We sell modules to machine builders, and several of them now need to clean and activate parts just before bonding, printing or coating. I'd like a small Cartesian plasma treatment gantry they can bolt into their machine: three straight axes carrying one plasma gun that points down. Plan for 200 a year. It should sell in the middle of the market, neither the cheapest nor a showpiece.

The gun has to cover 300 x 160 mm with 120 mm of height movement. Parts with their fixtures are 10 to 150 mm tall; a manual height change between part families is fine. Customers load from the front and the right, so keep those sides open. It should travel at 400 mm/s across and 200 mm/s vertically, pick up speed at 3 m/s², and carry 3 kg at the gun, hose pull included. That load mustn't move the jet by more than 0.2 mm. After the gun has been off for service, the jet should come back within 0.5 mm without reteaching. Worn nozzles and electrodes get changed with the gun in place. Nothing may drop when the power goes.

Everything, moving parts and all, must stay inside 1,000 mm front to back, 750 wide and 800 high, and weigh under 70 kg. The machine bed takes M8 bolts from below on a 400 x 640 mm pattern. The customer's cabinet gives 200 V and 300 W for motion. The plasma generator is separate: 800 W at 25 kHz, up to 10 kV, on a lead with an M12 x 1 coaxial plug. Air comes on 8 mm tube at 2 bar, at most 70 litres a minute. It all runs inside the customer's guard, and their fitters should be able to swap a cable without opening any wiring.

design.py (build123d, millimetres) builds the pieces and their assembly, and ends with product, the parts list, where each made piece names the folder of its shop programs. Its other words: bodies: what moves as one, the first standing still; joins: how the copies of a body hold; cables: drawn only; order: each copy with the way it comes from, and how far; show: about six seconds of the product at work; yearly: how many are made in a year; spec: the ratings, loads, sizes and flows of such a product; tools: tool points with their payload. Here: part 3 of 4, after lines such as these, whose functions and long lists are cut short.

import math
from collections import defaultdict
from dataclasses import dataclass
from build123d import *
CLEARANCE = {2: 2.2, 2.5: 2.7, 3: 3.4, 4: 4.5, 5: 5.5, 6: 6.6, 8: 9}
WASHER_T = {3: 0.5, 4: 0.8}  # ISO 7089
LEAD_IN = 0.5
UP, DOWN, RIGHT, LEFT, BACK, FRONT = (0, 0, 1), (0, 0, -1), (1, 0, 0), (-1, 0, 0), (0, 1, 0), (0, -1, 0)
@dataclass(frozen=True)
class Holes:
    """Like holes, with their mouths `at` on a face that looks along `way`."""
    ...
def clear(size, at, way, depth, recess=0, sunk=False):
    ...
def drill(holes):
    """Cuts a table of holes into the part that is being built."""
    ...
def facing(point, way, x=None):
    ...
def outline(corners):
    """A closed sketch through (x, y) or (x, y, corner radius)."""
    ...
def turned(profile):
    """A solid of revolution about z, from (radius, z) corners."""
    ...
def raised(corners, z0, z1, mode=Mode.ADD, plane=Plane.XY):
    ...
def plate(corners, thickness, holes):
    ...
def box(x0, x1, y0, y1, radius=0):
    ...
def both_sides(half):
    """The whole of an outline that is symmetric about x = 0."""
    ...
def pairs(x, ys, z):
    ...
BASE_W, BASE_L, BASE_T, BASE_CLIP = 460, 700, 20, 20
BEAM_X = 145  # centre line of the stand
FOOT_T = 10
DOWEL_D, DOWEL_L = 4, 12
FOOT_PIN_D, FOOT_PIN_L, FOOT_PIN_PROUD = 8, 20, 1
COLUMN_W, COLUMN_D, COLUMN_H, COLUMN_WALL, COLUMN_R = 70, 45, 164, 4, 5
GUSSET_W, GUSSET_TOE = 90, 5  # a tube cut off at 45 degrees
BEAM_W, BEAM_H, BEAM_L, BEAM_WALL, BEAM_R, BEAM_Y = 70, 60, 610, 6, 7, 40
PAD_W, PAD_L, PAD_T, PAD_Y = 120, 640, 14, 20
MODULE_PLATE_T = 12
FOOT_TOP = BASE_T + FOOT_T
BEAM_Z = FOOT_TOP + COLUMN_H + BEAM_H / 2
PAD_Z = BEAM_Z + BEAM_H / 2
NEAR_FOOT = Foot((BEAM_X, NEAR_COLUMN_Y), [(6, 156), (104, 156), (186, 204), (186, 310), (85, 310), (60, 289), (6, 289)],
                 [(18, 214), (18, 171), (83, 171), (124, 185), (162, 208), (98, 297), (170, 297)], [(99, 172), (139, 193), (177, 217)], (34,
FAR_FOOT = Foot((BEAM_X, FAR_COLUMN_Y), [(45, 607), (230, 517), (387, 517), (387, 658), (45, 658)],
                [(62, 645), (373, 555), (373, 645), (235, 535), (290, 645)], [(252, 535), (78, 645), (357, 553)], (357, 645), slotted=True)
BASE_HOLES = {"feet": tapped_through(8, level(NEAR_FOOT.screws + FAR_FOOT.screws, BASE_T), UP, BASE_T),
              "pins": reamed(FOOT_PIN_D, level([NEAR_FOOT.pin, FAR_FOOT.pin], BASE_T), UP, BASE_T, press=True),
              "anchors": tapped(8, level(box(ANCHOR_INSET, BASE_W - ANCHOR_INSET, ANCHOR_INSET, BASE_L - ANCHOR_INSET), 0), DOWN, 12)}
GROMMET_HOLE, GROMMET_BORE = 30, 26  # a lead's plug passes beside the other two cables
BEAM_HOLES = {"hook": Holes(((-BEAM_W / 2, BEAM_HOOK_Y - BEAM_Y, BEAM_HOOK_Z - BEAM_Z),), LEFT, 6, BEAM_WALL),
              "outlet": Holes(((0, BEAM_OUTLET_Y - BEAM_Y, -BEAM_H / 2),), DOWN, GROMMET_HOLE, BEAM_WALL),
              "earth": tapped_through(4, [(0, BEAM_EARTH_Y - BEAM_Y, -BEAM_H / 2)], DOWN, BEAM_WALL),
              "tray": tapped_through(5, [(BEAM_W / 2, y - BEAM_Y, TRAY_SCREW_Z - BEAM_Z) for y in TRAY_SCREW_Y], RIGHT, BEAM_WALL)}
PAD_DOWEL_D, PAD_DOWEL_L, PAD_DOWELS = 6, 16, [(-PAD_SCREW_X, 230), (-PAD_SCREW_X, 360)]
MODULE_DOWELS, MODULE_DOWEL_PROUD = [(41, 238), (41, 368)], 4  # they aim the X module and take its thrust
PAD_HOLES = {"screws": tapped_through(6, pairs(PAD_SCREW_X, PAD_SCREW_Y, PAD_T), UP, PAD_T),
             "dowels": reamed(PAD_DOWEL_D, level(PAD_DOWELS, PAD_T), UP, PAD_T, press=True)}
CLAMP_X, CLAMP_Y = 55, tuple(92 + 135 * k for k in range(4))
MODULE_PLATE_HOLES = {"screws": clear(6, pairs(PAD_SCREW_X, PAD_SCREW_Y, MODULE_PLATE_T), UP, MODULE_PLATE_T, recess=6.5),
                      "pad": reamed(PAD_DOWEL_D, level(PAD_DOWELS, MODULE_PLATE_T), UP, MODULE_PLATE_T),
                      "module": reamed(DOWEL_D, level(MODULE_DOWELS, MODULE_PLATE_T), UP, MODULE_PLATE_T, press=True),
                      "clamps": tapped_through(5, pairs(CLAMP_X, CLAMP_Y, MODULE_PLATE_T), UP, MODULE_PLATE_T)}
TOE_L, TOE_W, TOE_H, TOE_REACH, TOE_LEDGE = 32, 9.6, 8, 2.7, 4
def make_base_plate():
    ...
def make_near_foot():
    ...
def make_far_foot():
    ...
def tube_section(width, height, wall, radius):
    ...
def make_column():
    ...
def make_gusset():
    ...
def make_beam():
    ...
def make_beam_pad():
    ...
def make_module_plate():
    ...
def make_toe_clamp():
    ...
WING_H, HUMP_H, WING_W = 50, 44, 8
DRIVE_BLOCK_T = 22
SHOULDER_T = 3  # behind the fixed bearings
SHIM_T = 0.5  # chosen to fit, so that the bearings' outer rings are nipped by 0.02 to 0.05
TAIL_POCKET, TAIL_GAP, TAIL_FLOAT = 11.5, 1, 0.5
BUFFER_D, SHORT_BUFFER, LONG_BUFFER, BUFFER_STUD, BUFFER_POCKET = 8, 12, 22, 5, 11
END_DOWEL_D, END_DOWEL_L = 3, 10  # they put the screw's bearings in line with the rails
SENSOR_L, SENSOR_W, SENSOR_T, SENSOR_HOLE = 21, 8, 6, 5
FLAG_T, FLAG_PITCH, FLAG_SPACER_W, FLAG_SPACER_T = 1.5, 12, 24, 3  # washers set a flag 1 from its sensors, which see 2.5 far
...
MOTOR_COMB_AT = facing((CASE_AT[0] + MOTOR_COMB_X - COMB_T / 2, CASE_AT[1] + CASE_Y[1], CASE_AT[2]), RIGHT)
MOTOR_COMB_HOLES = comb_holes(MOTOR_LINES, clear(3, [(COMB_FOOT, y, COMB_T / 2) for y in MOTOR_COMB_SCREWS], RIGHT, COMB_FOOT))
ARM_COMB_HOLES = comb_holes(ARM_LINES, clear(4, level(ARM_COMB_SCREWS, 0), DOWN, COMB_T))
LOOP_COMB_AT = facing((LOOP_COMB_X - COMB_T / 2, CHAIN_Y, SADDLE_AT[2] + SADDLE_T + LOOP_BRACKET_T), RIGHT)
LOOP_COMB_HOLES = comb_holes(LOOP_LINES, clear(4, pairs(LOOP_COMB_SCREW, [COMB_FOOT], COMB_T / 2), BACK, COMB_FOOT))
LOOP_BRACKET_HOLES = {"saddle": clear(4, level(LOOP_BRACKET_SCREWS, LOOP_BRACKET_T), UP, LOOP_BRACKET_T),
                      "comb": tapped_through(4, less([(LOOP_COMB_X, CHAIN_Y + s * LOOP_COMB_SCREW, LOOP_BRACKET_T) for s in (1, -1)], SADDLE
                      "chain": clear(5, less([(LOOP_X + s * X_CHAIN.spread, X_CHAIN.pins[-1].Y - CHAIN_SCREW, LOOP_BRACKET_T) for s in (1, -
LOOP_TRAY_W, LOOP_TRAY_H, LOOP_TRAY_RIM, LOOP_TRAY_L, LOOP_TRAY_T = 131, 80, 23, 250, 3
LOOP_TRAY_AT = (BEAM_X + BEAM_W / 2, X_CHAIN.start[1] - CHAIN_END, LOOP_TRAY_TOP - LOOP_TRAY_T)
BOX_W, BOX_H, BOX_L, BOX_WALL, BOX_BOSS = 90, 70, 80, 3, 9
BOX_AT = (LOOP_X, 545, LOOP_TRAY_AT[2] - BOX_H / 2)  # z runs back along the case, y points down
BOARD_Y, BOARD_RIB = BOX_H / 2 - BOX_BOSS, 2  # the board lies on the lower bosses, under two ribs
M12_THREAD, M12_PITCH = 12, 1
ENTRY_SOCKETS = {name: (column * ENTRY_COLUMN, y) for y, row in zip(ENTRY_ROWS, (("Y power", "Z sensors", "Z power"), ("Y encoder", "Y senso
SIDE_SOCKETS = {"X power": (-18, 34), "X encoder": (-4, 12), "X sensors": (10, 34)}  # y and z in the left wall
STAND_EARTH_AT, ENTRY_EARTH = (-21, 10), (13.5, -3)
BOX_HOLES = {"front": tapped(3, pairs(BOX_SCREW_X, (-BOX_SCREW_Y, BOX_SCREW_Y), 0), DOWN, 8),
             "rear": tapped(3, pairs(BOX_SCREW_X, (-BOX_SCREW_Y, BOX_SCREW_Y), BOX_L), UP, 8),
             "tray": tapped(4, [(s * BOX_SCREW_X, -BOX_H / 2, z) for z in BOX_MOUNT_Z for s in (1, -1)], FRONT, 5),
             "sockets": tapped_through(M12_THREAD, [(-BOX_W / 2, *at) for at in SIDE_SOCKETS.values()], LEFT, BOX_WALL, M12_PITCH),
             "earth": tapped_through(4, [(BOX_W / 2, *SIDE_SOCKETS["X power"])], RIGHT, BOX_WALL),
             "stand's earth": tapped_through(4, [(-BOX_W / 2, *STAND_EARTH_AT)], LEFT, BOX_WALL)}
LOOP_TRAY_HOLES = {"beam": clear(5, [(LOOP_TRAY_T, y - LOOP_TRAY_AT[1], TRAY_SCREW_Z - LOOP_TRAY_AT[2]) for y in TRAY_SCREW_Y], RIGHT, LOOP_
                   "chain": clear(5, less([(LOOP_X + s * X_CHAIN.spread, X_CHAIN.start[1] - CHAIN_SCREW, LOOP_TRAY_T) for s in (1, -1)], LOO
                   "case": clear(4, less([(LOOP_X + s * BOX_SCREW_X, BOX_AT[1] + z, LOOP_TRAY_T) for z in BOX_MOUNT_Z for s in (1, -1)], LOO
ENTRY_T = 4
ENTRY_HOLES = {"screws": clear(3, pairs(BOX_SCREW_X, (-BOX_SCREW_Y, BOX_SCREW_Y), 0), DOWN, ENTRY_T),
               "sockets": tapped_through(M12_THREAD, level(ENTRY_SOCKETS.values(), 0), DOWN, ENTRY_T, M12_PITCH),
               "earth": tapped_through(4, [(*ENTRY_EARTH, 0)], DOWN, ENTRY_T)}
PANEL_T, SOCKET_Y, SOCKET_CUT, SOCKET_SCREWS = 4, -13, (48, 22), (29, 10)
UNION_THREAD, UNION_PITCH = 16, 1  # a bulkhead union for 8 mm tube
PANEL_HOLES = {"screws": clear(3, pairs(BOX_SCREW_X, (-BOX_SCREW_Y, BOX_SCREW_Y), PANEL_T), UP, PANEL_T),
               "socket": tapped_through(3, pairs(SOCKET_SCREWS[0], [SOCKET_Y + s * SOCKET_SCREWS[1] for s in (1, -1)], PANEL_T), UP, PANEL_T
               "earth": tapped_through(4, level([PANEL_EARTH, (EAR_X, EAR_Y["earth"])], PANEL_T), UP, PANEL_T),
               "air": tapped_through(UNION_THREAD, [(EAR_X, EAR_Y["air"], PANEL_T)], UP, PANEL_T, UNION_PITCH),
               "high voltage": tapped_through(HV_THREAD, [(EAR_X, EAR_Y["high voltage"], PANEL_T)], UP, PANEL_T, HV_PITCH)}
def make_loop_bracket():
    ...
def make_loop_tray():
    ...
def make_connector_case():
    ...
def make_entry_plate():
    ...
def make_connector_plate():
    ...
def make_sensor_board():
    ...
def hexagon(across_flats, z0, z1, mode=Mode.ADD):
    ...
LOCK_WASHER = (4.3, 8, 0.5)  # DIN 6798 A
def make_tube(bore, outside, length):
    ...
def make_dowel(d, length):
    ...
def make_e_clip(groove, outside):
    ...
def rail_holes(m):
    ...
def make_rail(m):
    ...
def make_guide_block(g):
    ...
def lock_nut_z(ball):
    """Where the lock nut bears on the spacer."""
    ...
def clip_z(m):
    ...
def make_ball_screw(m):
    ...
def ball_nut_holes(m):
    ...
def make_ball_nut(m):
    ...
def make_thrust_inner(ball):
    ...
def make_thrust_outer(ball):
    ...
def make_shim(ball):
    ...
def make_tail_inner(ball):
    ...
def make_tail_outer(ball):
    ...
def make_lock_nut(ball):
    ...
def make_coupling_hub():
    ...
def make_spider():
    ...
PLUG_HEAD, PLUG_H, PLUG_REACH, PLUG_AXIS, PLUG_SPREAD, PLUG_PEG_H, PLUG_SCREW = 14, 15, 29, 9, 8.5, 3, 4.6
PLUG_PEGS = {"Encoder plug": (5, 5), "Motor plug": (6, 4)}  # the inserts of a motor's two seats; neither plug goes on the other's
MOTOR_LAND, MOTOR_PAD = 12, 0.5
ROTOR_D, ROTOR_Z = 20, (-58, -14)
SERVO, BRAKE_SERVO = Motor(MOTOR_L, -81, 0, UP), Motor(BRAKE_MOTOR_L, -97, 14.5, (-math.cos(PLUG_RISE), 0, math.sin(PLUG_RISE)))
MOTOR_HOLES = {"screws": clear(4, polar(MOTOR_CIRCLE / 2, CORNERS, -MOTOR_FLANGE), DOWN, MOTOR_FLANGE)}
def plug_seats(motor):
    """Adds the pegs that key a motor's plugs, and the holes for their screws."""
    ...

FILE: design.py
def make_motor_case(motor):
    w, land = MOTOR_W / 2, MOTOR_LAND
    body = both_sides([(land, -w), (land, -land - 2), (land + 2, -land), (w, -land), (w, land), (land + 2, land), (land, land + 2), (land, w)])
    with BuildPart() as case:
        raised(box(-w, w, -w, w, 3), -MOTOR_FLANGE, 0)
        raised(body, 14 - motor.length, -MOTOR_FLANGE)
        raised([(0.97 * x, 0.97 * y) for x, y in body], -motor.length, 14 - motor.length)  # the encoder's cap
        chamfer(case.edges().group_by(Axis.Z)[0], 0.8)
        Cylinder(MOTOR_PILOT / 2 - 0.01, 2.5, align=(Align.CENTER, Align.CENTER, Align.MIN))
        with Locations(motor.pad_place * Pos(0, 0, -motor.socket)):
            Box(PLUG_HEAD, 2 * land, MOTOR_PAD + 2, align=(Align.CENTER, Align.CENTER, Align.MAX))
        if not motor.socket:
            plug_seats(motor)
        drill(MOTOR_HOLES)
        add(turned([(0, ROTOR_Z[0] - 8.1), (SHAFT_D / 2 + 0.05, ROTOR_Z[0] - 8.1), (SHAFT_D / 2 + 0.05, ROTOR_Z[0] - 0.1), (ROTOR_D / 2 + 0.3, ROTOR_Z[0] - 0.1),
                    (ROTOR_D / 2 + 0.3, ROTOR_Z[1] + 0.1), (SHAFT_D / 2 + 0.05, ROTOR_Z[1] + 0.1), (SHAFT_D / 2 + 0.05, 3), (0, 3)]), mode=Mode.SUBTRACT)
    return case.part


def make_motor_rotor():
    r = SHAFT_D / 2
    with BuildPart() as rotor:
        revolve(Plane.XZ * outline([(0, ROTOR_Z[0] - 8), (r, ROTOR_Z[0] - 8), (r, ROTOR_Z[0]), (ROTOR_D / 2, ROTOR_Z[0]), (ROTOR_D / 2, ROTOR_Z[1]), (r, ROTOR_Z[1]),
                                    (r, SHAFT_L - 0.3), (r - 0.3, SHAFT_L), (0, SHAFT_L)]), Axis.Z)
        raised(box(-r, r, r - SHAFT_FLAT, r), 4.5, SHAFT_L, Mode.SUBTRACT)
    return rotor.part


PLUG_HOLES = {"screw": Holes(((-PLUG_SCREW, 0, PLUG_H - 3),), UP, CLEARANCE[2], PLUG_H - 3, screw=2)}


def make_motor_plug(peg):
    h = PLUG_HEAD / 2
    with BuildPart() as plug:
        raised(box(-h, h, -h, h, 1.5), 0, PLUG_H - 3)
        raised(box(-2, h, -h, h, 1.5), PLUG_H - 3, PLUG_H)
        with Locations(facing((h, 0, PLUG_AXIS), RIGHT)):
            add(turned([(0, 0), (5.5, 0), (5.5, 11), (6.2, 11), (6.2, PLUG_REACH - h - 1), (5.2, PLUG_REACH - h), (0, PLUG_REACH - h)]))
        Box(peg[0] + 0.1, peg[1] + 0.1, PLUG_PEG_H + 0.2, align=(Align.CENTER, Align.CENTER, Align.MIN), mode=Mode.SUBTRACT)
        drill(PLUG_HOLES)
    return plug.part


def make_buffer(length):
    r = BUFFER_D / 2
    return turned([(0, -BUFFER_STUD), (1.5, -BUFFER_STUD), (1.5, 0), (r, 0), (r, length - 1), (r - 1, length), (0, length)])


SENSOR_HOLES = {"screw": clear(3, [(SENSOR_HOLE, 0, SENSOR_T)], UP, SENSOR_T, recess=3.4)}
SPLITTER_HOLES = {"screw": clear(4, [(0, 0, SPLITTER_H)], UP, SPLITTER_H)}
FLAT_SPLITTER_HOLES = {"screw": clear(4, [(0, 0, FLAT_SPLITTER_H)], UP, FLAT_SPLITTER_H, recess=4.5)}
TIE_MOUNT_HOLES = {"screw": clear(3, [(0, 0, 2)], UP, 2)}
CLIP_W, CLIP_WALL, CLIP_PINCH, P_CLIP_REACH = 8, 1, 0.3, 9
LEAD_CLIP_HOLES = {"screw": clear(3, [(0, 0, LEAD_CLIP_H)], UP, LEAD_CLIP_H, sunk=True)}
P_CLIP_HOLES = {"screw": clear(3, [(0, 0, 2 * CLIP_WALL)], UP, 2 * CLIP_WALL)}


def make_sensor():
    return plate(box(-SENSOR_L / 2, SENSOR_L / 2, -SENSOR_W / 2, SENSOR_W / 2, 1), SENSOR_T, SENSOR_HOLES)


def make_splitter(height, holes):
    return plate(box(-SPLITTER_L / 2, SPLITTER_L / 2, -SPLITTER_W / 2, SPLITTER_W / 2, 2), height, holes)


def make_lead_clip():
    near, far = LEAD_LANES[0] + LEAD_D / 2 - LEAD_CLIP_SCREW, LEAD_LANES[-1] - LEAD_D / 2 - LEAD_CLIP_SCREW
    with BuildPart() as clip:
        raised(box(-CLIP_W / 2, CLIP_W / 2, far - CLIP_WALL, 3.6, 1), 0, LEAD_CLIP_H)
        raised(box(-CLIP_W / 2, CLIP_W / 2, far, near), 0, LEAD_D - CLIP_PINCH, Mode.SUBTRACT)
        drill(LEAD_CLIP_HOLES)
    return clip.part


def p_clip_centre(d):
    """Where a P-clip holds its cable, which runs along y."""
    return P_CLIP_REACH, 0, (d - CLIP_PINCH) / 2 + CLIP_WALL


def make_p_clip(d):
    x, _, z = p_clip_centre(d)
    with BuildPart() as clip:
        with BuildSketch(Plane.XZ):
            add(outline(box(-CLIP_W / 2, x, 0, 2 * CLIP_WALL)))
            with Locations((x, z)):
                Circle(z)
                Circle(z - CLIP_WALL, mode=Mode.SUBTRACT)
        extrude(amount=CLIP_W / 2, both=True)
        drill(P_CLIP_HOLES)
    return clip.part


def make_tie_mount():
    with BuildPart() as mount:
        raised(box(-4, 4, -7.5, 7.5, 1), 0, 5)
        raised(box(-4, 4, -3.5, 3.5), 2, 5, Mode.SUBTRACT)
        drill(TIE_MOUNT_HOLES)
    return mount.part


KNUCKLE_PLAY, PIN_D, PIN_L = 0.2, 10, 2.2


def chain_piece(chain, start, end, socket, pin, wedges, bars, taper=0):
    """Two stepped side plates from x = start to end, with +y to the outside of the bend. socket, pin: x of the outer and inner knuckle.
    wedges: half the angles by which the next piece may turn outward and inward. bars: cross bars as (side, from x, to x).
    taper: the angle by which the knuckle's outer edge is cut back, so that it passes its neighbour's back stop."""
    h, layer, w = CHAIN_H / 2, (CHAIN_WALL - KNUCKLE_PLAY) / 2, chain.width / 2

    def plate_end(x, way, knuckle, relieved):
        """Corners from the outside to the inside of the bend; way points into the plate."""
        if knuckle is None or not relieved:
            return [(x + way * h * math.tan(math.radians(taper)), h), (x, 0), (x, -h)] if taper and knuckle is not None else [(x, h), (x, -h)]
        outer, inner = ((x + way * h * math.tan(math.radians(a)), side * h) for a, side in zip(wedges, (1, -1)))
        stops = [(x + way * h * math.sin(math.radians(2 * a)), side * h * math.cos(math.radians(2 * a))) for a, side in zip(wedges, (1, -1))]
        return [outer, *stops, inner]

    def cheek(kept):
        with BuildSketch() as sketch:
            add(outline(plate_end(start, 1, socket, socket != kept) + plate_end(end, -1, pin, pin != kept)[::-1]))
            for x in {socket, pin} - {None}:
                with Locations((x, 0)):
                    Circle(h - KNUCKLE_PLAY) if x == kept else Circle(h + KNUCKLE_PLAY, mode=Mode.SUBTRACT)
        return sketch.sketch
    with BuildPart() as piece:
        for z, thickness, kept in ((w - layer, layer, socket), (w - layer - KNUCKLE_PLAY, KNUCKLE_PLAY, None), (w - CHAIN_WALL, layer, pin)):
            extrude(Plane.XY.offset(z) * cheek(kept), amount=thickness, dir=UP)
        if pin is not None:
            with Locations((pin, 0, w - layer)):
                Cylinder(PIN_D / 2, 2 * PIN_L)
        if socket is not None:
            with Locations((socket, 0, w - layer)):
                Cylinder(PIN_D / 2 + 0.1, 2 * (PIN_L + KNUCKLE_PLAY), mode=Mode.SUBTRACT)
        for side, x0, x1 in bars:
            raised(box(x0, x1, side * h, side * (h - CHAIN_BAR)), 0, w - CHAIN_WALL)
        mirror(about=Plane.XY)
    return piece.part


def make_chain_link(chain):
    h = CHAIN_H / 2 - CHAIN_BAR
    with BuildPart() as link:
        add(chain_piece(chain, 0, CHAIN_PITCH, 0, CHAIN_PITCH, chain.wedges, [(1, 5, CHAIN_PITCH - 5), (-1, 10, CHAIN_PITCH - 10)]))
        for lane in chain.dividers:
            raised(box(12, CHAIN_PITCH - 12, -h, h), -lane - CHAIN_DIVIDER / 2, -lane + CHAIN_DIVIDER / 2)
    return link.part


RELIEF_X, RELIEF_T, RELIEF_TOP = 30, 6, 6


def strain_relief(chain, side):
    """The comb in an end bracket, into which the cables snap; side is the way that the bracket points."""
    w = chain.width / 2 - CHAIN_WALL
    with BuildPart() as comb:
        with BuildSketch(Plane.ZY.offset(-side * RELIEF_X)):
            add(outline(box(-w, w, -side * (CHAIN_H / 2 - CHAIN_BAR), side * RELIEF_TOP)))
            for name, lane in chain.lanes.items():
                with Locations((-lane, 0)):
                    Circle((cable_d(name) - COMB_GRIP) / 2, mode=Mode.SUBTRACT)
                with Locations((-lane, side * RELIEF_TOP / 2)):
                    Rectangle(COMB_MOUTH * cable_d(name), RELIEF_TOP, mode=Mode.SUBTRACT)
        extrude(amount=RELIEF_T, dir=(side, 0, 0))
    return comb.part


def make_chain_fixed_end(chain):
    with BuildPart() as end:
        add(chain_piece(chain, -CHAIN_END, 0, None, 0, chain.wedges, [(1, -CHAIN_END, -18)]))
        add(strain_relief(chain, -1))
        drill({"screws": chain.end_holes(-1)})
    return end.part


def make_chain_moving_end(chain):
    inward = chain.wedges[1]
    wedges, taper = ((2 * inward, inward), 2 * inward) if chain.pivoting else (chain.wedges, 0)
    with BuildPart() as end:
        add(chain_piece(chain, 0, CHAIN_END, 0, None, wedges, [(-1, 22, CHAIN_END)], taper))
        add(strain_relief(chain, 1))
        drill({"screws": chain.end_holes(1)})
    return end.part


BARB_H, LUG_T, LUG_REACH = 16, 0.8, 10
HV_PLUG_Z, HV_PLUG_L, HV_COLLAR = 4.5, 16.5, 5.5
HV_MOUTH = HV_PLUG_Z + HV_COLLAR
# The plug's contact lies at the foot of a deep insulating well, 30 and more along its wall from any earthed metal.
# In the gun, a ribbed nose gives 34 from the shell to the contact pin, which the disc presses in by half of its 3 mm stroke
HV_WELL_D, HV_WELL, HV_WELL_FLOOR = 6.5, 30, 2
HV_NOSE_D, HV_CORE_D, HV_RIB_D, HV_RIB_T, HV_RIB_GAP, HV_RIBS, HV_PIN_D = 10, 4.4, 8.6, 1.2, 2.4, 2, 2


def hv_length(nose):
    """Of the thread under a high-voltage socket's hexagon."""
    return CAP_T + LINK_T - 1 if nose else 2 * (HV_WELL + HV_WELL_FLOOR) - HV_MOUTH


def hv_nose():
    """From the gun socket's shell down to the tip of its pin."""
    z, tip = HV_MOUTH - HV_WELL - HV_WELL_FLOOR, TERMINAL_Z + DISC_T - CAP_TOP - LINK_T
    side = [(HV_NOSE_D, -hv_length(nose=True)), (HV_NOSE_D, z)]
    for d, length in [(HV_CORE_D, HV_RIB_GAP), (HV_RIB_D, HV_RIB_T)] * HV_RIBS + [(HV_CORE_D, HV_RIB_T)]:
        side += [(d, z), (d, z - length)]
        z -= length
    return [(d / 2, z) for d, z in (*side, (HV_PIN_D, z), (HV_PIN_D, tip), (0, tip))]


def make_hv_socket(nose):
    """With an insulating nose for the gun; without, it takes a plug at both ends."""
    r, well, foot = HV_THREAD / 2, HV_WELL_D / 2, -hv_length(nose)
    lower = hv_nose() if nose else [(well, foot), (well, foot + HV_WELL), (0, foot + HV_WELL)]
    with BuildPart() as socket:
        hexagon(15, 0, 3.5)
        Hole(r - 1)
        revolve(Plane.XZ * outline([(0, HV_MOUTH - HV_WELL), (well, HV_MOUTH - HV_WELL), (well, HV_MOUTH), (r, HV_MOUTH), (r, foot), *lower]), Axis.Z)
    return socket.part


def make_hv_plug():
    r, nose, tip = HV_THREAD / 2, HV_WELL_D / 2 - 0.05, HV_COLLAR - HV_WELL + 0.3
    return turned([(0, tip), (nose - LEAD_IN, tip), (nose, tip + LEAD_IN), (nose, HV_COLLAR), (r, HV_COLLAR), (r, 0), (8.35, 0), (8.35, 10.5), (7.9, 11.7), (r, HV_PLUG_L), (0, HV_PLUG_L)])


def make_barb():
    with BuildPart() as barb:
        revolve(Plane.XZ * outline([(0, -5), (2.5, -5), (2.5, 0), (3, 0), (3, 7), (3.5, 7), (3, 11), (3.5, 11), (2.8, BARB_H), (0, BARB_H)]), Axis.Z)
        hexagon(8, 0, 4)
        Hole(1.5)
    return barb.part


def make_lug(size):
    with BuildPart() as lug:
        with BuildSketch():
            Circle(size)
            Rectangle(LUG_REACH, 4, align=(Align.MIN, Align.CENTER))
            Circle(size / 2 + 0.15, mode=Mode.SUBTRACT)
        extrude(amount=LUG_T)
        with Locations((LUG_REACH - 2, 0, LUG_T)):  # the crimp barrel stands up
            Cylinder(2, 6, align=(Align.CENTER, Align.CENTER, Align.MIN))
    return lug.part


NIPPLE_THREAD, NIPPLE_ANGLES = 3, {"X": 10, "Y": 0}


def make_grease_nipple():
    with BuildPart() as nipple:
        hexagon(4, 0, 2)
        add(turned([(0, -NIPPLE_THREAD), (1.5, -NIPPLE_THREAD), (1.5, 0), (1.8, 0), (1.8, 3), (1.3, 3), (0, 1.5)]))
    return nipple.part


END_PLUG_LIP, END_PLUG_DEPTH = 2, 10

def make_beam_plug():
    w, h = BEAM_W / 2, BEAM_H / 2
    with BuildPart() as plug:
        raised(box(-w, w, -h, h, BEAM_R), 0, END_PLUG_LIP)
        extrude(tube_section(BEAM_W - 2 * BEAM_WALL + 0.1, BEAM_H - 2 * BEAM_WALL + 0.1, 2, 3), amount=-END_PLUG_DEPTH)
        Hole(GROMMET_HOLE / 2)
    return plug.part


def make_grommet(wall):
    r, hole = GROMMET_BORE / 2, GROMMET_HOLE / 2
    return turned([(r, 1.5), (hole + 2, 1.5), (hole + 2, 0), (hole, 0), (hole, -wall), (hole + 0.8, -wall), (hole - 0.5, -wall - 1.5), (r, -wall - 1.5)])


M12_BACK, M12_MOUTH, M12_GRIP, M12_BORE, M12_PLUG_L = 8, 14, 7, 8.3, 42
M12_CODES = {"power": (3, 1.2), "encoder": (2, 2), "sensors": (1, 3)}


def m12_insert(code, play):
    """The section of a plug's keyed insert, or with play the room for it."""
    count, width = M12_CODES[code]
    with BuildSketch() as insert:
        Circle(M12_BORE / 2 - 0.1 + play)
        with PolarLocations(M12_BORE / 2 - 0.3, count):
            Rectangle(2 + 2 * play, width + 2 * play)
    return insert.sketch


def make_m12_socket(code):
    with BuildPart() as socket:
        add(turned(box(0, M12_THREAD / 2, -M12_BACK, M12_MOUTH)))
        hexagon(15, 0, 3.5)
        extrude(Plane.XY.offset(M12_MOUTH) * m12_insert(code, 0.1), amount=M12_GRIP + 0.3, dir=DOWN, mode=Mode.SUBTRACT)
    return socket.part


def make_m12_plug(code):
    r = M12_THREAD / 2
    with BuildPart() as plug:
        add(turned([(0, M12_GRIP), (r, M12_GRIP), (r, 0), (7, 0), (7.5, 0.5), (7.5, 12), (6.5, 12), (6.5, 30), (4.5, M12_PLUG_L), (0, M12_PLUG_L)]))
        extrude(m12_insert(code, 0), amount=M12_GRIP, dir=UP)
    return plug.part


SOCKET_BACK, UNION_BACK, UNION_FRONT, UNION_GRIP = 14, 25, 14, 16
SOCKET_HOLES = {"screws": clear(3, pairs(SOCKET_SCREWS[0], (-SOCKET_SCREWS[1], SOCKET_SCREWS[1]), 2), UP, 2)}


def make_multipole_socket():
    w, h = SOCKET_CUT[0] / 2, SOCKET_CUT[1] / 2
    with BuildPart() as socket:
        raised(box(-33, 33, -14, 14, 3), 0, 2)
        raised(box(0.3 - w, w - 0.3, 0.3 - h, h - 0.3, 2), -SOCKET_BACK, 16)
        raised([(2 - w, 2 - h), (w - 6, 2 - h), (w - 2, 6 - h), (w - 2, h - 2), (2 - w, h - 2)], 6, 16, Mode.SUBTRACT)  # keyed by one corner
        drill(SOCKET_HOLES)
    return socket.part


def make_air_union():
    r, tube = UNION_THREAD / 2, CABLE_D["air"] / 2
    with BuildPart() as union:
        revolve(Plane.XZ * outline([(tube, -UNION_BACK), (r - 1, -UNION_BACK), (r, 1 - UNION_BACK), (r, UNION_FRONT - 1), (r - 1, UNION_FRONT), (tube, UNION_FRONT),
                                    (tube, UNION_FRONT - UNION_GRIP), (tube - 1, UNION_FRONT - UNION_GRIP), (tube - 1, UNION_GRIP - UNION_BACK), (tube, UNION_GRIP - UNION_BACK)]), Axis.Z)
        with BuildSketch():
            RegularPolygon(19 / 2, 6, major_radius=False)
            Circle(r, mode=Mode.SUBTRACT)
        extrude(amount=5)
    return union.part


# ---------------------------------------------------------------- putting it together: places, bodies, joins and order

PLACES, BODIES, JOINS, ORDER = defaultdict(list), defaultdict(list, frame=[]), [], []
SCREW_STANDARDS = {"Cap screw": "ISO4762", "Button screw": "ISO7380", "Sunk screw": "ISO10642", "Set screw": "ISO4026"}
SCREWS, LUGS, CLIPS, M12_SEATS = {}, {}, {}, {}


def toward(place, way):
    """A piece's own direction, in the product."""
    return [round(v, 6) for v in (place * Pos(way)).position - place.position]


def spot(place, point):
    return [round(v, 4) for v in (place * Pos(point)).position]


def copy(piece, place, body):
    PLACES[piece].append(place)
    BODIES[body].append(f"{piece}-{len(PLACES[piece])}")
    return BODIES[body][-1]


def put(steps, copies, way=None, travel=60, **how):
    steps.append({"put": copies, **({"from": list(way), "travel": travel} if way else {}), **how})
    return copies


def fit(steps, piece, places, body, way=None, travel=60, **how):
    """Puts one copy at each place, in one step."""
    return put(steps, [copy(piece, place, body) for place in (places if isinstance(places, list) else [places])], way, travel, **how)


def screw_at(steps, kind, size, length, places, body, travel=None):
    name = f"{kind} M{size}x{length}"
    SCREWS[name] = f"{SCREW_STANDARDS[kind]} M{size}x{length}"
    return fit(steps, name, places, body, toward(places[0], UP), travel or length + 12)


def fasten(steps, place, holes, length, body, kind="Cap screw", lift=0):
    """Screws in a piece's holes; lift is what lies between the holes' mouths and the heads."""
    places = [place * facing(p, holes.way) * Pos(0, 0, lift - holes.recess) for p in holes.at]
    return screw_at(steps, "Sunk screw" if holes.sunk else kind, holes.screw, length, places, body, length + holes.recess + 12)


def dowel(steps, place, holes, d, length, proud, body, into):
    pins = fit(steps, f"Dowel {d}x{length}", [place * facing(p, holes.way) * Pos(0, 0, proud - length) for p in holes.at], body, toward(place, holes.way), length + 15)
    JOINS.extend([pin, into, "press"] for pin in pins)


def earth(steps, name, place, body, **how):
    """An earth terminal on a screw of its own, over a serrated washer that bites through the finish."""
    way, washer, travel = None if how else toward(place, UP), LOCK_WASHER[2], 20
    LUGS[name] = place * Pos(0, 0, washer)
    fit(steps, "Lock washer M4", place, body, way, travel, **how)
    fit(steps, "Earth lug", LUGS[name], body, way, travel, **how)
    screw_at(steps, "Cap screw", 4, 6, [place * Pos(0, 0, washer + LUG_T)], body, travel)
    if how:
        steps[-1] = {"put": steps[-1]["put"], **how}


def comb(steps, piece, place, holes, length, body):
    """A comb, with a washer under each of its screws."""
    screws = holes["screws"]
    way = toward(place, screws.way)
    fit(steps, piece, place, body, way, 14)
    fit(steps, f"Washer M{screws.screw}", [place * facing(p, screws.way) for p in screws.at], body, way, 14)
    fasten(steps, place, screws, length, body, lift=WASHER_T[screws.screw])


def p_clip(steps, name, place, body):
    d = cable_d(name)
    CLIPS[name] = Vector(spot(place, p_clip_centre(d)))
    fit(steps, f"P-clip {d}", place, body, toward(place, UP), 14)
    fasten(steps, place, P_CLIP_HOLES["screw"], 8, body, "Button screw")


def group(steps, name, inner, way, travel):
    steps.append({"group": name, "steps": inner})
    put(steps, ["@" + name], way, travel)


def build_stand():
    base, = fit(ORDER, "Base plate", Pos(), "frame")
    dowel(ORDER, Pos(), BASE_HOLES["pins"], FOOT_PIN_D, FOOT_PIN_L, FOOT_T + FOOT_PIN_PROUD, "frame", base)
    steps = []
    feet = {"Near foot": NEAR_FOOT, "Far foot": FAR_FOOT}
    beam_place, pad_place = Pos(BEAM_X, BEAM_Y, BEAM_Z), Pos(BEAM_X, PAD_Y, PAD_Z)
    beam, = fit(steps, "Beam", beam_place, "frame")
    pad, = fit(steps, "Beam pad", pad_place, "frame", UP)
    JOINS.append([pad, beam, "weld"])  # stitched MIG fillets throughout the stand
    for (name, foot), turn in zip(feet.items(), (0, 180)):
        place = Pos(*foot.origin, FOOT_TOP)
        column, = fit(steps, "Column", place, "frame", DOWN)
        sole, = fit(steps, name, Pos(*foot.origin, BASE_T), "frame", DOWN)
        gusset, = fit(steps, "Gusset", place * Rot(0, 0, turn) * Pos(-(COLUMN_W + GUSSET_W) / 2, 0, 0), "frame", RIGHT if turn else LEFT, 260)
        JOINS.extend([[column, beam, "weld"], [column, sole, "weld"], [gusset, sole, "weld"], [gusset, column, "weld"]])
    group(ORDER, "stand", steps, UP, 60)
    for foot in feet.values():
        place = Pos(*foot.origin, BASE_T)
        fasten(ORDER, place, foot.holes["jacks"], 10, "frame", "Set screw")
        fasten(ORDER, place, foot.holes["screws"], 25, "frame")
    plate_place = pad_place * Pos(0, 0, PAD_T)
    dowel(ORDER, pad_place, PAD_HOLES["dowels"], PAD_DOWEL_D, PAD_DOWEL_L, PAD_DOWEL_L / 2, "frame", pad)
    module_plate, = fit(ORDER, "Module plate", plate_place, "frame", UP)
    fasten(ORDER, plate_place, MODULE_PLATE_HOLES["screws"], 16, "frame")
    dowel(ORDER, plate_place, MODULE_PLATE_HOLES["module"], DOWEL_D, DOWEL_L, MODULE_DOWEL_PROUD, "frame", module_plate)
    outlet = BEAM_HOLES["outlet"]
    fit(ORDER, "Beam grommet", beam_place * facing(outlet.at[0], outlet.way), "frame", DOWN, 20)
    earth(ORDER, "stand", beam_place * facing(BEAM_HOLES["earth"].at[0], DOWN), "frame")
    JOINS.append([*fit(ORDER, "Beam plug", facing((BEAM_X, BEAM_Y + BEAM_L, BEAM_Z), BACK), "frame", BACK, 20), beam, "press"])  # the near end stays open
    return plate_place


def plug_in(steps, place, motor, body):
    for at, piece in zip(motor.plugs(), PLUG_PEGS):
        fit(steps, piece, place * at, body, toward(place, BACK), 25)
        fasten(steps, place * at, PLUG_HOLES["screw"], 16, body)


def inline_drive(m, steps, body, turning, screw):
    """Coupling, adapter and motor on the end of the X or Y screw."""
    axis, out = m.place * Pos(0, m.axis, 0) * Rot(0, 0, 180 if m is X else 0), toward(m.place, DOWN)  # the key's hole looks up on X, back on Y
    hub_place = axis * Pos(0, 0, HUB_L - m.ball.drive_end) * Rot(180, 0, 0)
    hub_screw = facing((HUB_SCREW_X, HUB_SCREW_SEAT, HUB_L / 2), BACK)
    adapter = axis * Pos(0, 0, -DRIVE_BLOCK_T - ADAPTER_L)
    fit(steps, "Motor adapter", adapter, body, out)
    fasten(steps, adapter, ADAPTER_HOLES["block"], 12, body)
    hub, = fit(steps, "Coupling hub", hub_place, turning, out, 50)
    screw_at(steps, "Cap screw", 2.5, 10, [hub_place * hub_screw], turning, 40)
    fit(steps, "Coupling spider", hub_place * Pos(0, 0, HUB_L + JAW_GAP), turning, out, 40)
    place, aside = adapter * Rot(0, 0, -90 if m is X else 0), []
    motor = put(aside, [copy("Servo motor", place, body), copy("Servo rotor", place, turning)])
    mate_place = hub_place * Pos(0, 0, 2 * HUB_L + JAW_L + 2 * JAW_GAP) * Rot(180, 0, 0) * Rot(0, 0, 90)
    mate, = fit(aside, "Coupling hub", mate_place, turning, toward(m.place, UP), 30)
    screw_at(aside, "Cap screw", 2.5, 10, [mate_place * hub_screw], turning)
    JOINS.extend([[hub, screw, "clamp"], [mate, motor[1], "clamp"]])
    group(steps, f"{m.name} motor", aside, out, 60)
    fasten(steps, place, MOTOR_HOLES["screws"], 12, body)
    plug_in(steps, place, SERVO, body)
    for kind in ("encoder", "power") if m is Y else ():
        hole = ADAPTER_HOLES[f"{kind} clip"]
        p_clip(steps, f"Y {kind}", adapter * facing(hole.at[0], hole.way, UP), body)
    return {"motor": motor, "motor place": place}


def belt_drive(m, steps, body, turning, screw):
    """Case, pulleys, motor and belt on top of the Z module."""
    case = Pos(CASE_AT)
    fit(steps, "Clamp ring", case * Pos(0, 0, CLAMP_RING_PILOT - CLAMP_RING_L), body, UP, 50)
    fit(steps, "Belt case", case, body, UP, 50)
    fasten(steps, case, CASE_HOLES["block"], 10, body)

    def pulley_on(where, piece, place, bore, owner):
        pulley, = fit(where, piece, place * Pos(0, 0, PULLEY_Z), owner, UP, 40)
        for way, tip in ((BACK, bore / 2 - SHAFT_FLAT), (RIGHT, bore / 2)):
            screw_at(where, "Set screw", 3, 4, [place * Pos(0, 0, PULLEY_Z + PULLEY_HUB[1] / 2) * facing(tuple(Vector(way) * (tip + 4)), way)], owner, 30)
        return pulley
    driven = pulley_on(steps, "Screw pulley", case, m.ball.drive_d, turning)
    fit(steps, "Motor plate", case * Pos(BELT_CENTRES, 0, CASE_FLOOR), body, UP, 40)
    place, aside = case * Pos(BELT_CENTRES, 0, 0) * Rot(0, 0, -90), []
    motor = [copy("Brake motor", place, body), copy("Brake motor rotor", place, "Z rotor")]
    put(aside, [*motor, copy("Brake motor socket", place, body)])
    driver = pulley_on(aside, "Motor pulley", place, SHAFT_D, "Z rotor")
    group(steps, "Z motor", aside, DOWN, 60)
    fasten(steps, place, MOTOR_HOLES["screws"], 16, body)
    belt, = fit(steps, "Belt", case * Pos(0, 0, PULLEY_Z + PULLEY_HUB[1] + PULLEY_FLANGE[1] + (PULLEY_FACE - BELT_W) / 2), body,
                in_place="wound")  # an endless belt, looped over one pulley and slid on to the other
    fasten(steps, case, CASE_HOLES["tension"], 25, body)
    fit(steps, "Belt lid", case * Pos(0, 0, CASE_H), body, UP, 20)
    fasten(steps, case * Pos(0, 0, CASE_H), LID_HOLES["screws"], 8, body, "Button screw")
    plug_in(steps, place, BRAKE_SERVO, body)
    comb(steps, "Motor comb", MOTOR_COMB_AT, MOTOR_COMB_HOLES, 10, body)
    return {"motor": motor, "motor place": place, "pulleys": [driver, driven], "belt": belt}


def on_side(m, x, y, z):
    """A place on a module's sensor side: x along the module, z outward."""
    return m.place * Plane(origin=(m.side * x, y, z), x_dir=UP, z_dir=(m.side, 0, 0)).location


def build_module(m, body, slider):
    """One module on the bench. body carries the profile, slider the carriage. Gives the steps and the copies that the joints name."""
    steps, at, g, ball, turning, n = [], m.place, m.guide, m.ball, f"{m.name} screw", m.name
    above, ahead, behind, outward = (toward(at, way) for way in (BACK, UP, DOWN, (m.side, 0, 0)))
    fit(steps, f"{n} profile", at, body)
    if m is Z:
        for rows, way in ((BRACKET_SCREW_Y[::-1], behind), (GUN_PLATE_SCREW_Y, ahead)):
            for y in rows:
                fit(steps, "Slot nut", [at * facing((s * T_SLOT_X, T_SLOT_LIP, -y), BACK) for s in (1, -1)], body, way, 100)
    for x in m.rails:
        fit(steps, f"{n} rail", at * Pos(x, m.rail_y, 0), body, above)
        fasten(steps, at * Pos(x, m.rail_y, 0), rail_holes(m)["screws"], 8, body)
    for z in m.blocks:
        fit(steps, f"{g.name}H block", [at * Pos(x, m.rail_y, m.carriage_z + z) for x in m.rails], slider, ahead, m.length)
    place, holes = at * Pos(0, 0, m.carriage_z), carriage_holes(m)
    carriage, = fit(steps, f"{n} carriage", place, slider, above)
    axis = at * Pos(0, m.axis, 0)
    nut_place = axis * Pos(0, 0, m.carriage_z)
    aside, grease = [], ball_nut_holes(m)["grease"]
    screw, nut = put(aside, [copy(f"{n} ball screw", axis, turning), copy(f"{n} ball nut", nut_place, slider)])
    fit(aside, "Grease nipple", nut_place * facing(grease.at[0], grease.way), slider, toward(nut_place, grease.way), 12)
    group(steps, f"{n} ball screw", aside, behind, m.length + 80)
    fasten(steps, nut_place, ball_nut_holes(m)["screws"], ball.flange_t + 6, slider)

    def end_block(piece, where, table, length, way):
        aside = []
        block, = fit(aside, piece, where, body)
        dowel(aside, where, table["dowels"], END_DOWEL_D, END_DOWEL_L, END_DOWEL_L / 2, body, block)
        studs = table["buffers"]
        buffers = fit(aside, "Long buffer" if length == LONG_BUFFER else "Short buffer", [where * facing(p, studs.way) for p in studs.at], body, toward(where, studs.way), 20)
        group(steps, piece, aside, way, 80)
        fasten(steps, where, table["profile"], 20, body)
        return buffers[0]
    drive, tail, tail_place = drive_block_holes(m), tail_block_holes(m), at * Pos(0, 0, m.length)
    stops = [end_block(f"{n} drive block", at, drive, m.buffers[0], behind)]
    name, _, width = ball.bearing
    for k in (1, 2):
        seat_place = axis * Pos(0, 0, -SHOULDER_T - k * width)
        put(steps, [copy(f"Bearing {name} inner", seat_place, turning), copy(f"Bearing {name} outer", seat_place, body)], behind)
    fit(steps, f"Shim {ball.shim[0]}x{ball.shim[1]}", seat_place * Pos(0, 0, -SHIM_T), body, behind)
    fit(steps, "Bearing spacer" if m.cover else "Z bearing spacer", axis * Pos(0, 0, lock_nut_z(ball)), turning, behind)
    fit(steps, f"Lock nut M{ball.journal}", axis * Pos(0, 0, lock_nut_z(ball) - ball.lock_nut[2]), turning, behind)
    name, seat_place = ball.tail_bearing[0], axis * Pos(0, 0, m.length + TAIL_GAP)
    put(steps, [copy(f"Bearing {name} inner", seat_place, turning), copy(f"Bearing {name} outer", seat_place, body)], ahead, 30)
    fit(steps, f"Clip {ball.clip[0]}", axis * Pos(0, 0, clip_z(m)), turning, toward(at, LEFT), 20)
    stops.append(end_block(f"{n} tail block", tail_place, tail, m.buffers[1], ahead))
    for row in ("inner", "outer") if m.cover else ("inner",):  # tightened only now, with the nut run up to the drive block, so that the screw centres the carriage
        fasten(steps, place, holes[row], round(m.block_grip + g.thread - 0.5), slider)
    if m.cover:
        fit(steps, f"{n} cover", at, body, above)
        for where, table in ((at, drive), (tail_place, tail)):
            fasten(steps, where, table["cover"], 20, body)
            fasten(steps, where, table["top"], 6, body, "Button screw")
    else:
        where = at * facing((0, m.block_h + Z_COVER_T, 0), FRONT)
        fit(steps, "Z cover", where, body, above)
        fasten(steps, where, Z_COVER_HOLES["screws"], 6, body, "Button screw")
    for k, z in enumerate(m.sensors):
        where = on_side(m, m.width / 2, m.sensor_y, z)
        fit(steps, "Grey sensor" if m is Y or k == 1 else "Sensor", where, body, outward, 20)
        fasten(steps, where, SENSOR_HOLES["screw"], 6, body)
    for z in m.lead_clips:
        where = at * facing((m.side * m.width / 2, m.sensor_y + LEAD_CLIP_SCREW, z), (m.side, 0, 0), (0, 0, -m.side))
        fit(steps, "Lead clip", where, body, outward, 20)
        fasten(steps, where, LEAD_CLIP_HOLES["screw"], 8, body)
    where = on_side(m, m.block_w / 2, m.splitter_y, -DRIVE_BLOCK_T / 2)
    if m is X:
        fit(steps, "Flat splitter", where, body, outward, 20)
        fasten(steps, where, FLAT_SPLITTER_HOLES["screw"], 12, body)
    else:
        fit(steps, "Sensor splitter", where, body, outward, 20)
        fit(steps, "Washer M4", where * Pos(0, 0, SPLITTER_H), body, outward, 20)
        fasten(steps, where, SPLITTER_HOLES["screw"], 25, body, lift=WASHER_T[4])
    where = at * Plane(origin=(m.side * (m.wing_x + WING_W / 2), m.flag_y, m.carriage_z + m.flag_z), x_dir=(0, 0, -m.side), z_dir=(m.side, 0, 0)).location
    if not m.cover:
        fit(steps, "Flag spacer", where, slider, outward, 20)
        where *= Pos(0, 0, FLAG_SPACER_T)
    fit(steps, "Washer M3", [where * Pos(x, y, 0) for x, y, _ in FLAG_HOLES["screws"].at], slider, outward, 20)
    where *= Pos(0, 0, WASHER_T[3])
    fit(steps, "Flag" if m.cover else "Z flag", where, slider, outward, 20)
    fasten(steps, where, FLAG_HOLES["screws"], 6 if m.cover else 10, slider)
    if m is Z:
        comb(steps, "Hose guide", HOSE_GUIDE_AT, HOSE_GUIDE_HOLES, 20, body)
    named = (inline_drive if m.cover else belt_drive)(m, steps, body, turning, screw)
    return steps, {**named, "screw": screw, "nut": nut, "carriage": carriage, "stops": stops}


def build_saddle(carriage):
    steps, body = [], "Y arm"
    saddle = Pos(SADDLE_AT)
    upright = saddle * facing((0, UPRIGHT_Y + UPRIGHT_T, SADDLE_T), FRONT)
    fit(steps, "Saddle", saddle, body)
    fit(steps, "Upright", upright, body, UP)
    fasten(steps, saddle, SADDLE_HOLES["upright"], 14, body)
    ribs = [saddle * facing((x - RIB_T / 2, UPRIGHT_Y + UPRIGHT_T, SADDLE_T), RIGHT) for x in RIB_X]
    fit(steps, "Rib", ribs, body, BACK)
    fasten(steps, saddle, SADDLE_HOLES["ribs"], 16, body)
    fasten(steps, upright, UPRIGHT_HOLES["ribs"], 16, body)
    dowel(ORDER, X.place * Pos(0, 0, X.carriage_z), carriage_holes(X)["dowels"], DOWEL_D, DOWEL_L, 5, body, carriage)
    group(ORDER, "saddle", steps, UP, 60)
    fasten(ORDER, saddle, SADDLE_HOLES["wings"], 16, body)
    fasten(ORDER, saddle, SADDLE_HOLES["ledge"], 12, body)
    for rib in ribs[::-1]:
        comb(ORDER, "Arm comb", rib * Pos(0, 0, -COMB_T), ARM_COMB_HOLES, 16, body)
    return upright


CHAIN_ENDS = {"X": ("frame", "Y arm"), "Y": ("Y arm", "Z body")}
LINK_BODIES = {c.name: [CHAIN_ENDS[c.name][0]] + [f"{c.name} chain {k}" for k in range(1, len(c.slopes))] for c in (X_CHAIN, Y_CHAIN)}


def chain_end(steps, chain, side, screw_length, sheet=0):
    """An end bracket and its screws; through a sheet they take nuts."""
    place, body, holes = chain.places[-(side > 0)], CHAIN_ENDS[chain.name][side > 0], chain.end_holes(side)
    fit(steps, f"{chain.name} chain {'moving' if side > 0 else 'fixed'} end", place, body, UP, 40)
    fasten(steps, place, holes, screw_length, body, "Button screw")
    if sheet:
        fit(steps, "Nylon nut M5", [facing(tuple(Vector(spot(place, p)) - Vector(0, 0, CHAIN_BAR + sheet)), DOWN) for p in holes.at], body, DOWN, 20)


def chain_links(chain):
    for place, body in zip(chain.places, LINK_BODIES[chain.name]):  # the side plates spring open and snap over the pins
        fit(ORDER, f"{chain.name} chain link", place, body, in_place="opened")


def build_chain():
    steps, support, tray = [], Pos(SUPPORT_AT), Pos(TRAY_X, CHAIN_Y, TRAY_TOP - SHEET_T)
    JOINS.append([*fit(steps, "Chain support", support, "Y arm"), *fit(steps, "Chain tray", tray, "Y arm", UP), "weld"])  # spot welds
    group(ORDER, "chain tray", steps, BACK, 120)
    fasten(ORDER, support, SUPPORT_HOLES["screws"], 12, "Y arm")
    steps, bracket = [], facing((Z_X, Z_FACE, Z_TOP), FRONT)
    fit(steps, "Outrigger plate", bracket, "Z body")
    fit(steps, "Outrigger", facing(OUTRIGGER_AT, BACK), "Z body", BACK)
    fasten(steps, bracket, BRACKET_HOLES["outrigger"], 16, "Z body")
    for s in (-1, 1):
        fit(steps, "T-nut", Pos(OUTRIGGER_AT[0], CHAIN_Y + s * Y_CHAIN.spread, OUTRIGGER_TOP - SLOT_6[1][1]), "Z body", BACK, 90)
    screw = OUTRIGGER_COMB_HOLES["screws"]
    fit(steps, "T-nut M4", OUTRIGGER_COMB_AT * facing(screw.at[0], screw.way) * Pos(0, 0, -COMB_FOOT - SLOT_6[1][1]), "Z body", BACK, 120)
    group(ORDER, "outrigger", steps, FRONT, 240)
    fasten(ORDER, bracket, BRACKET_HOLES["slots"], 12, "Z body")
    comb(ORDER, "Outrigger comb", OUTRIGGER_COMB_AT, OUTRIGGER_COMB_HOLES, 12, "Z body")
    chain_end(ORDER, Y_CHAIN, -1, 12, SHEET_T)
    chain_end(ORDER, Y_CHAIN, 1, 8)
    chain_links(Y_CHAIN)

def build_gun():
    """The gun is closed and tested on the bench; on the robot it takes a plug, a tube and an earth wire."""
    gun, body, steps, core, lid = Pos(GUN_AT), "Z body", [], [], []
    rod, = fit(core, "Electrode rod", gun, body)
    JOINS.append([*fit(core, "Swirl ring", gun, body, DOWN, 30), rod, "press"])
    fit(core, "Insulator", gun, body, UP, 50)
    dowel(core, gun, ROD_HOLES["pin"], ROD_PIN_D, ROD_PIN_L, ROD_PIN_L / 2 - ROD_NECK_R, body, rod)
    fit(core, "Electrode", gun, body, DOWN, 30)
    barrel = []
    fit(barrel, "Barrel", gun, body)
    fit(barrel, "O-ring 20x1.5", gun * Pos(0, 0, sum(BARREL_GROOVE[1:]) / 2), body, UP, 30)
    fit(barrel, "O-ring 16x1.5", gun * Pos(0, 0, sum(LINER_GROOVE[1:]) / 2), body, UP, 30)
    fit(barrel, "Nozzle", gun, body, DOWN, 30)
    fit(steps, "Gun housing", gun, body)
    group(steps, "barrel", barrel, DOWN, 40)
    fit(steps, "Barrel lock screw", gun * facing((0, -GUN_THREAD / 2 - BARREL_LOCK_L, BARREL_LOCK_Z), FRONT), body, FRONT, 40)
    fit(steps, "Ceramic liner", gun * Pos(0, 0, LINER_FOOT), body, UP, 140)
    group(steps, "electrode", core, UP, 130)
    seats = [gun * Pos(p) for p in INSULATOR_HOLES["sleeves"].at]
    fit(steps, "Spacer sleeve", [place * Pos(0, 0, -SLEEVE[2]) for place in seats], body, UP, 90)
    fit(steps, "Washer M3", seats, body, UP, 90)
    screw_at(steps, "Cap screw", 3, 14, [place * Pos(0, 0, WASHER_T[3]) for place in seats], body, 90)
    fit(steps, "Terminal cup", gun, body, UP, 40)
    fit(steps, "Contact disc", gun, body, UP, 40)
    fit(steps, "Lock washer M4", gun * Pos(0, 0, TERMINAL_Z + DISC_T), body, UP, 40)
    fit(steps, "Nut M4", gun * Pos(0, 0, TERMINAL_Z + DISC_T + LOCK_WASHER[2]), body, UP, 40)
    fit(steps, "O-ring 5x1.5", gun * Pos(HOUSING_HOLES["seal"].at[0]) * Pos(0, 0, -AIR_SEAL[1] / 2), body, UP, 20)
    fit(lid, "Gun cap", gun, body)
    fit(lid, "O-ring 42x2", gun * Pos(0, 0, sum(CAP_GROOVE[1:]) / 2), body, DOWN, 20)
    # Socket, barb and the barrel's lock screw go in with thread sealant; the socket's hexagon bears dry on the link.
    link = gun * Pos(CAP_HOLES["socket"].at[0]) * Rot(0, 0, LINK_AIM)
    socket = gun * Pos(CAP_HOLES["socket"].at[0]) * Pos(0, 0, LINK_T)
    fit(lid, "Bonding link", link, body, UP, 20)
    fit(lid, "High-voltage socket", socket, body, UP, 40)
    fit(lid, "Hose barb", gun * Pos(CAP_HOLES["barb"].at[0]), body, UP, 20)
    group(steps, "gun cap", lid, UP, 30)
    fasten(steps, gun, CAP_HOLES["screws"], 16, body)
    fit(steps, "Lock washer M4", link * Pos(LINK_HOLES["screw"].at[0]), body, UP, 20)
    fasten(steps, link, LINK_HOLES["screw"], 16, body, lift=LOCK_WASHER[2])

    def dowelled(piece, place, *rows):
        aside = []
        part, = fit(aside, piece, place, body)
        for holes in rows:
            dowel(aside, place, holes, LOCATOR_D, LOCATOR_L, LOCATOR_PROUD, body, part)
        return aside
    flange, mount = facing((Z_X, Z_FACE - GUN_PLATE_T, GUN_TIP_Z + GUN_FLANGE_Z), FRONT), facing((Z_X, Z_FACE, Z_TOP), FRONT)
    group(steps, "gun flange", dowelled("Gun flange", flange, GUN_FLANGE_HOLES["gun dowels"]), BACK, 20)
    fasten(steps, flange, GUN_FLANGE_HOLES["gun"], 12, body)
    group(ORDER, "gun plate", dowelled("Gun plate", mount, GUN_PLATE_HOLES["profile dowels"], GUN_PLATE_HOLES["flange dowels"]), FRONT, 30)
    fasten(ORDER, mount, GUN_PLATE_HOLES["slots"], 14, body)
    group(ORDER, "gun", steps, FRONT, 60)
    fasten(ORDER, mount, GUN_PLATE_HOLES["flange"], 16, body)
    earth(ORDER, "gun", gun * facing(HOUSING_HOLES["earth"].at[0], BACK), body)
    fit(ORDER, "High-voltage plug", socket * Pos(0, 0, HV_PLUG_Z), body, UP, 40)
    hole = profile_holes(Z)["earth clip"]
    p_clip(ORDER, "Z earth", Z.place * facing(hole.at[0], hole.way, FRONT), body)


BOX = facing(BOX_AT, BACK)


def build_wiring():
    steps, tray = [], Pos(LOOP_TRAY_AT)
    entry, panel = BOX * Pos(0, 0, -ENTRY_T), BOX * Pos(0, 0, BOX_L)
    fit(steps, "Loop tray", tray, "frame")
    fit(steps, "Connector case", BOX, "frame", DOWN, 30)
    fasten(steps, tray, LOOP_TRAY_HOLES["case"], 8, "frame")
    chain_end(steps, X_CHAIN, -1, 14, LOOP_TRAY_T)
    earth(steps, "case", BOX * facing((BOX_W / 2 - BOX_WALL, *SIDE_SOCKETS["X power"]), LEFT, UP), "frame", path=[[-15, 0, 0], [0, BOX_L, 0]])
    earth(steps, "case to stand", BOX * facing(BOX_HOLES["stand's earth"].at[0], LEFT, DOWN), "frame")
    fit(steps, "Entry plate", entry, "frame", DOWN, 90)
    fasten(steps, entry, ENTRY_HOLES["screws"], 12, "frame")
    earth(steps, "entry plate", entry * Pos(*ENTRY_EARTH, ENTRY_T), "frame", path=[[0, BOX_L + 10, 0]])
    M12_SEATS.update({name: BOX * facing((-BOX_W / 2, *at), LEFT) for name, at in SIDE_SOCKETS.items()})
    M12_SEATS.update({name: entry * facing((*at, 0), DOWN) for name, at in ENTRY_SOCKETS.items()})
    for name, place in M12_SEATS.items():
        fit(steps, f"M12 {name[2:]} socket", place, "frame", toward(place, UP), 20)
    fit(steps, "Sensor board", Pos(LOOP_X, BOX_AT[1] + BOX_L / 2, BOX_AT[2] - BOARD_Y), "frame", BACK, 100)  # its leads are plugged on before it slides home
    aside = []
    fit(aside, "Connector plate", panel, "frame")
    for name, (x, y, _), way in zip(("connector plate", "ear"), PANEL_HOLES["earth"].at, (LEFT, RIGHT)):
        earth(aside, name, panel * facing((x, y, 0), DOWN, way), "frame")
    group(steps, "connector plate", aside, BACK, 30)
    fasten(steps, panel, PANEL_HOLES["screws"], 12, "frame")
    socket = panel * Pos(0, SOCKET_Y, PANEL_T)
    fit(steps, "Multipole socket", socket, "frame", BACK, 30)
    fasten(steps, socket, SOCKET_HOLES["screws"], 6, "frame")
    coupler = panel * Pos(PANEL_HOLES["high voltage"].at[0])
    fit(steps, "Air union", panel * Pos(PANEL_HOLES["air"].at[0]), "frame", BACK, 40)
    fit(steps, "High-voltage coupler", coupler, "frame", BACK, 70)
    fit(steps, "High-voltage plug", coupler * facing((0, 0, HV_COLLAR - hv_length(nose=False)), DOWN), "frame", FRONT, 40)
    group(ORDER, "connector case", steps, RIGHT, 300)
    fasten(ORDER, tray, LOOP_TRAY_HOLES["beam"], 10, "frame")
    steps, bracket = [], Pos(SADDLE_AT) * Pos(0, 0, SADDLE_T)
    fit(steps, "Loop bracket", bracket, "Y arm")
    chain_end(steps, X_CHAIN, 1, 16, LOOP_BRACKET_T)
    group(ORDER, "loop bracket", steps, UP, 60)
    fasten(ORDER, bracket, LOOP_BRACKET_HOLES["saddle"], 16, "Y arm")
    comb(ORDER, "Loop comb", LOOP_COMB_AT, LOOP_COMB_HOLES, 12, "Y arm")
    chain_links(X_CHAIN)


def build_robot():
    named = {}
    module_plate = build_stand()
    steps, named["X"] = build_module(X, "frame", "Y arm")
    group(ORDER, "X module", steps, UP, 80)
    for side, turn in ((1, 0), (-1, 180)):
        places = [module_plate * Pos(side * CLAMP_X, y, MODULE_PLATE_T) * Rot(0, 0, turn) for y in CLAMP_Y]
        fit(ORDER, "Toe clamp", places, "frame", (side, 0, 0), 30)
        for place in places:
            screw_at(ORDER, "Cap screw", 5, 16, [place * Pos(0, 0, TOE_H)], "frame")
            if 0 <= place.position.Y - SADDLE_AT[1] <= X.carriage_l:  # the carriage is pushed along to reach this one
                ORDER[-1]["aside"] = {name: [0, X.carriage_l / 2, 0] for name in BODIES["Y arm"]}
    upright = build_saddle(named["X"]["carriage"])
    build_wiring()
    steps, named["Y"] = build_module(Y, "Y arm", "Y carriage")
    group(ORDER, "Y module", steps, UP, 100)
    fasten(ORDER, upright, UPRIGHT_HOLES["arm"], 20, "Y arm")
    steps, named["Z"] = build_module(Z, "Z body", "Y carriage")
    adapter = facing(ADAPTER_PLATE_AT, FRONT)
    dowel(steps, Z.place * Pos(0, 0, Z.carriage_z), carriage_holes(Z)["dowels"], DOWEL_D, DOWEL_L, 5, "Y carriage", named["Z"]["carriage"])
    fit(steps, "Z adapter", adapter, "Y carriage", BACK, 30)
    fasten(steps, adapter, ADAPTER_PLATE_HOLES["z wings"], 12, "Y carriage")
    mount = adapter * Pos(*TIE_MOUNT_AT, ADAPTER_PLATE_T)
    fit(steps, "Tie mount", mount, "Y carriage", LEFT, 50)
    fasten(steps, mount, TIE_MOUNT_HOLES["screw"], 8, "Y carriage", "Button screw")
    dowel(ORDER, Y.place * Pos(0, 0, Y.carriage_z), carriage_holes(Y)["dowels"], DOWEL_D, DOWEL_L, 5, "Y carriage", named["Y"]["carriage"])
    group(ORDER, "Z module", steps, FRONT, 80)
    fasten(ORDER, adapter, ADAPTER_PLATE_HOLES["y wings"], 16, "Y carriage", "Button screw")
    build_chain()
    build_gun()
    for name, place in M12_SEATS.items():  # the finished leads are laid in the opened chains, snapped into the combs, and plugged in
        fit(ORDER, f"M12 {name[2:]} plug", place * Pos(0, 0, M12_MOUTH - M12_GRIP), "frame", toward(place, UP), 15)
    return named


NAMED = build_robot()


def placed(piece, shape):
    return [place * shape for place in PLACES[piece]]


if __name__ == "__main__":
    assembly = Compound(children=[
        *placed("Base plate", make_base_plate()),  # Base plate
        *placed("Beam", make_beam()),  # Beam
        *placed("Beam pad", make_beam_pad()),  # Beam pad
        *placed("Column", make_column()),  # Column
        *placed("Near foot", make_near_foot()),  # Near foot
        *placed("Gusset", make_gusset()),  # Gusset
        *placed("Far foot", make_far_foot()),  # Far foot
        *placed("Dowel 8x20", make_dowel(FOOT_PIN_D, FOOT_PIN_L)),  # Dowel 8x20
        *placed("Dowel 6x16", make_dowel(PAD_DOWEL_D, PAD_DOWEL_L)),  # Dowel 6x16
        *placed("Module plate", make_module_plate()),  # Module plate
        *placed("Beam grommet", make_grommet(BEAM_WALL)),  # Beam grommet
        *placed("Lock washer M4", make_tube(*LOCK_WASHER)),  # Lock washer M4
        *placed("Earth lug", make_lug(4)),  # Earth lug
        *placed("Beam plug", make_beam_plug()),  # Beam plug
        *placed("X profile", make_x_profile()),  # X profile
        *placed("X rail", make_rail(X)),  # X rail
        *placed("MGN12H block", make_guide_block(MGN12)),  # MGN12H block
        *placed("X carriage", make_x_carriage()),  # X carriage
        *placed("X ball screw", make_ball_screw(X)),  # X ball screw
        *placed("X ball nut", make_ball_nut(X)),  # X ball nut
        *placed("Grease nipple", make_grease_nipple()),  # Grease nipple
        *placed("X drive block", make_x_drive_block()),  # X drive block
        *placed("Dowel 3x10", make_dowel(END_DOWEL_D, END_DOWEL_L)),  # Dowel 3x10
        *placed("Long buffer", make_buffer(LONG_BUFFER)),  # Long buffer
        *placed("Bearing 7000 inner", make_thrust_inner(X.ball)),  # Bearing 7000 inner
        *placed("Bearing 7000 outer", make_thrust_outer(X.ball)),  # Bearing 7000 outer
        *placed("Shim 19x26", make_shim(X.ball)),  # Shim 19x26
        *placed("Bearing spacer", make_bearing_spacer()),  # Bearing spacer
        *placed("Lock nut M10", make_lock_nut(X.ball)),  # Lock nut M10
        *placed("Bearing 608 inner", make_tail_inner(X.ball)),  # Bearing 608 inner
        *placed("Bearing 608 outer", make_tail_outer(X.ball)),  # Bearing 608 outer
        *placed("Clip 6", make_e_clip(*X.ball.clip)),  # Clip 6
        *placed("X tail block", make_x_tail_block()),  # X tail block
        *placed("Short buffer", make_buffer(SHORT_BUFFER)),  # Short buffer
        *placed("X cover", make_x_cover()),  # X cover
        *placed("Sensor", make_sensor()),  # Sensor
        *placed("Grey sensor", make_sensor()),  # Grey sensor
        *placed("Lead clip", make_lead_clip()),  # Lead clip
        *placed("Flat splitter", make_splitter(FLAT_SPLITTER_H, FLAT_SPLITTER_HOLES)),  # Flat splitter
        *placed("Sensor splitter", make_splitter(SPLITTER_H, SPLITTER_HOLES)),  # Sensor splitter
        *placed("Washer M4", make_tube(4.3, 9, WASHER_T[4])),  # Washer M4
        *placed("Washer M3", make_tube(3.2, 7, WASHER_T[3])),  # Washer M3
        *placed("Flag", make_flag()),  # Flag
        *placed("Motor adapter", make_motor_adapter()),  # Motor adapter
        *placed("Coupling hub", make_coupling_hub()),  # Coupling hub
        *placed("Coupling spider", make_spider()),  # Coupling spider
        *placed("Servo motor", make_motor_case(SERVO)),  # Servo motor
        *placed("Servo rotor", make_motor_rotor()),  # Servo rotor
        *placed("Motor plug", make_motor_plug(PLUG_PEGS["Motor plug"])),  # Motor plug
        *placed("Encoder plug", make_motor_plug(PLUG_PEGS["Encoder plug"])),  # Encoder plug
        *placed("Toe clamp", make_toe_clamp()),  # Toe clamp
        *placed("Saddle", make_saddle()),  # Saddle
        *placed("Upright", make_upright()),  # Upright
        *placed("Rib", make_rib()),  # Rib
        *placed("Dowel 4x12", make_dowel(DOWEL_D, DOWEL_L)),  # Dowel 4x12
        *placed("Loop tray", make_loop_tray()),  # Loop tray
        *placed("Connector case", make_connector_case()),  # Connector case
        *placed("Sensor board", make_sensor_board()),  # Sensor board
        *placed("Entry plate", make_entry_plate()),  # Entry plate
        *placed("M12 power socket", make_m12_socket("power")),  # M12 power socket
        *placed("M12 power plug", make_m12_plug("power")),  # M12 power plug
        *placed("M12 encoder socket", make_m12_socket("encoder")),  # M12 encoder socket
        *placed("M12 encoder plug", make_m12_plug("encoder")),  # M12 encoder plug
        *placed("M12 sensors socket", make_m12_socket("sensors")),  # M12 sensors socket
        *placed("M12 sensors plug", make_m12_plug("sensors")),  # M12 sensors plug
        *placed("Connector plate", make_connector_plate()),  # Connector plate
        *placed("Multipole socket", make_multipole_socket()),  # Multipole socket
        *placed("Air union", make_air_union()),  # Air union
        *placed("High-voltage coupler", make_hv_socket(nose=False)),  # High-voltage coupler
        *placed("High-voltage plug", make_hv_plug()),  # High-voltage plug
        *placed("X chain fixed end", make_chain_fixed_end(X_CHAIN)),  # X chain fixed end
        *placed("X chain moving end", make_chain_moving_end(X_CHAIN)),  # X chain moving end
        *placed("X chain link", make_chain_link(X_CHAIN)),  # X chain link
        *placed("Loop bracket", make_loop_bracket()),  # Loop bracket
        *placed("Y profile", make_y_profile()),  # Y profile
        *placed("Y rail", make_rail(Y)),  # Y rail
        *placed("MGN9H block", make_guide_block(MGN9)),  # MGN9H block
        *placed("Y carriage", make_y_carriage()),  # Y carriage
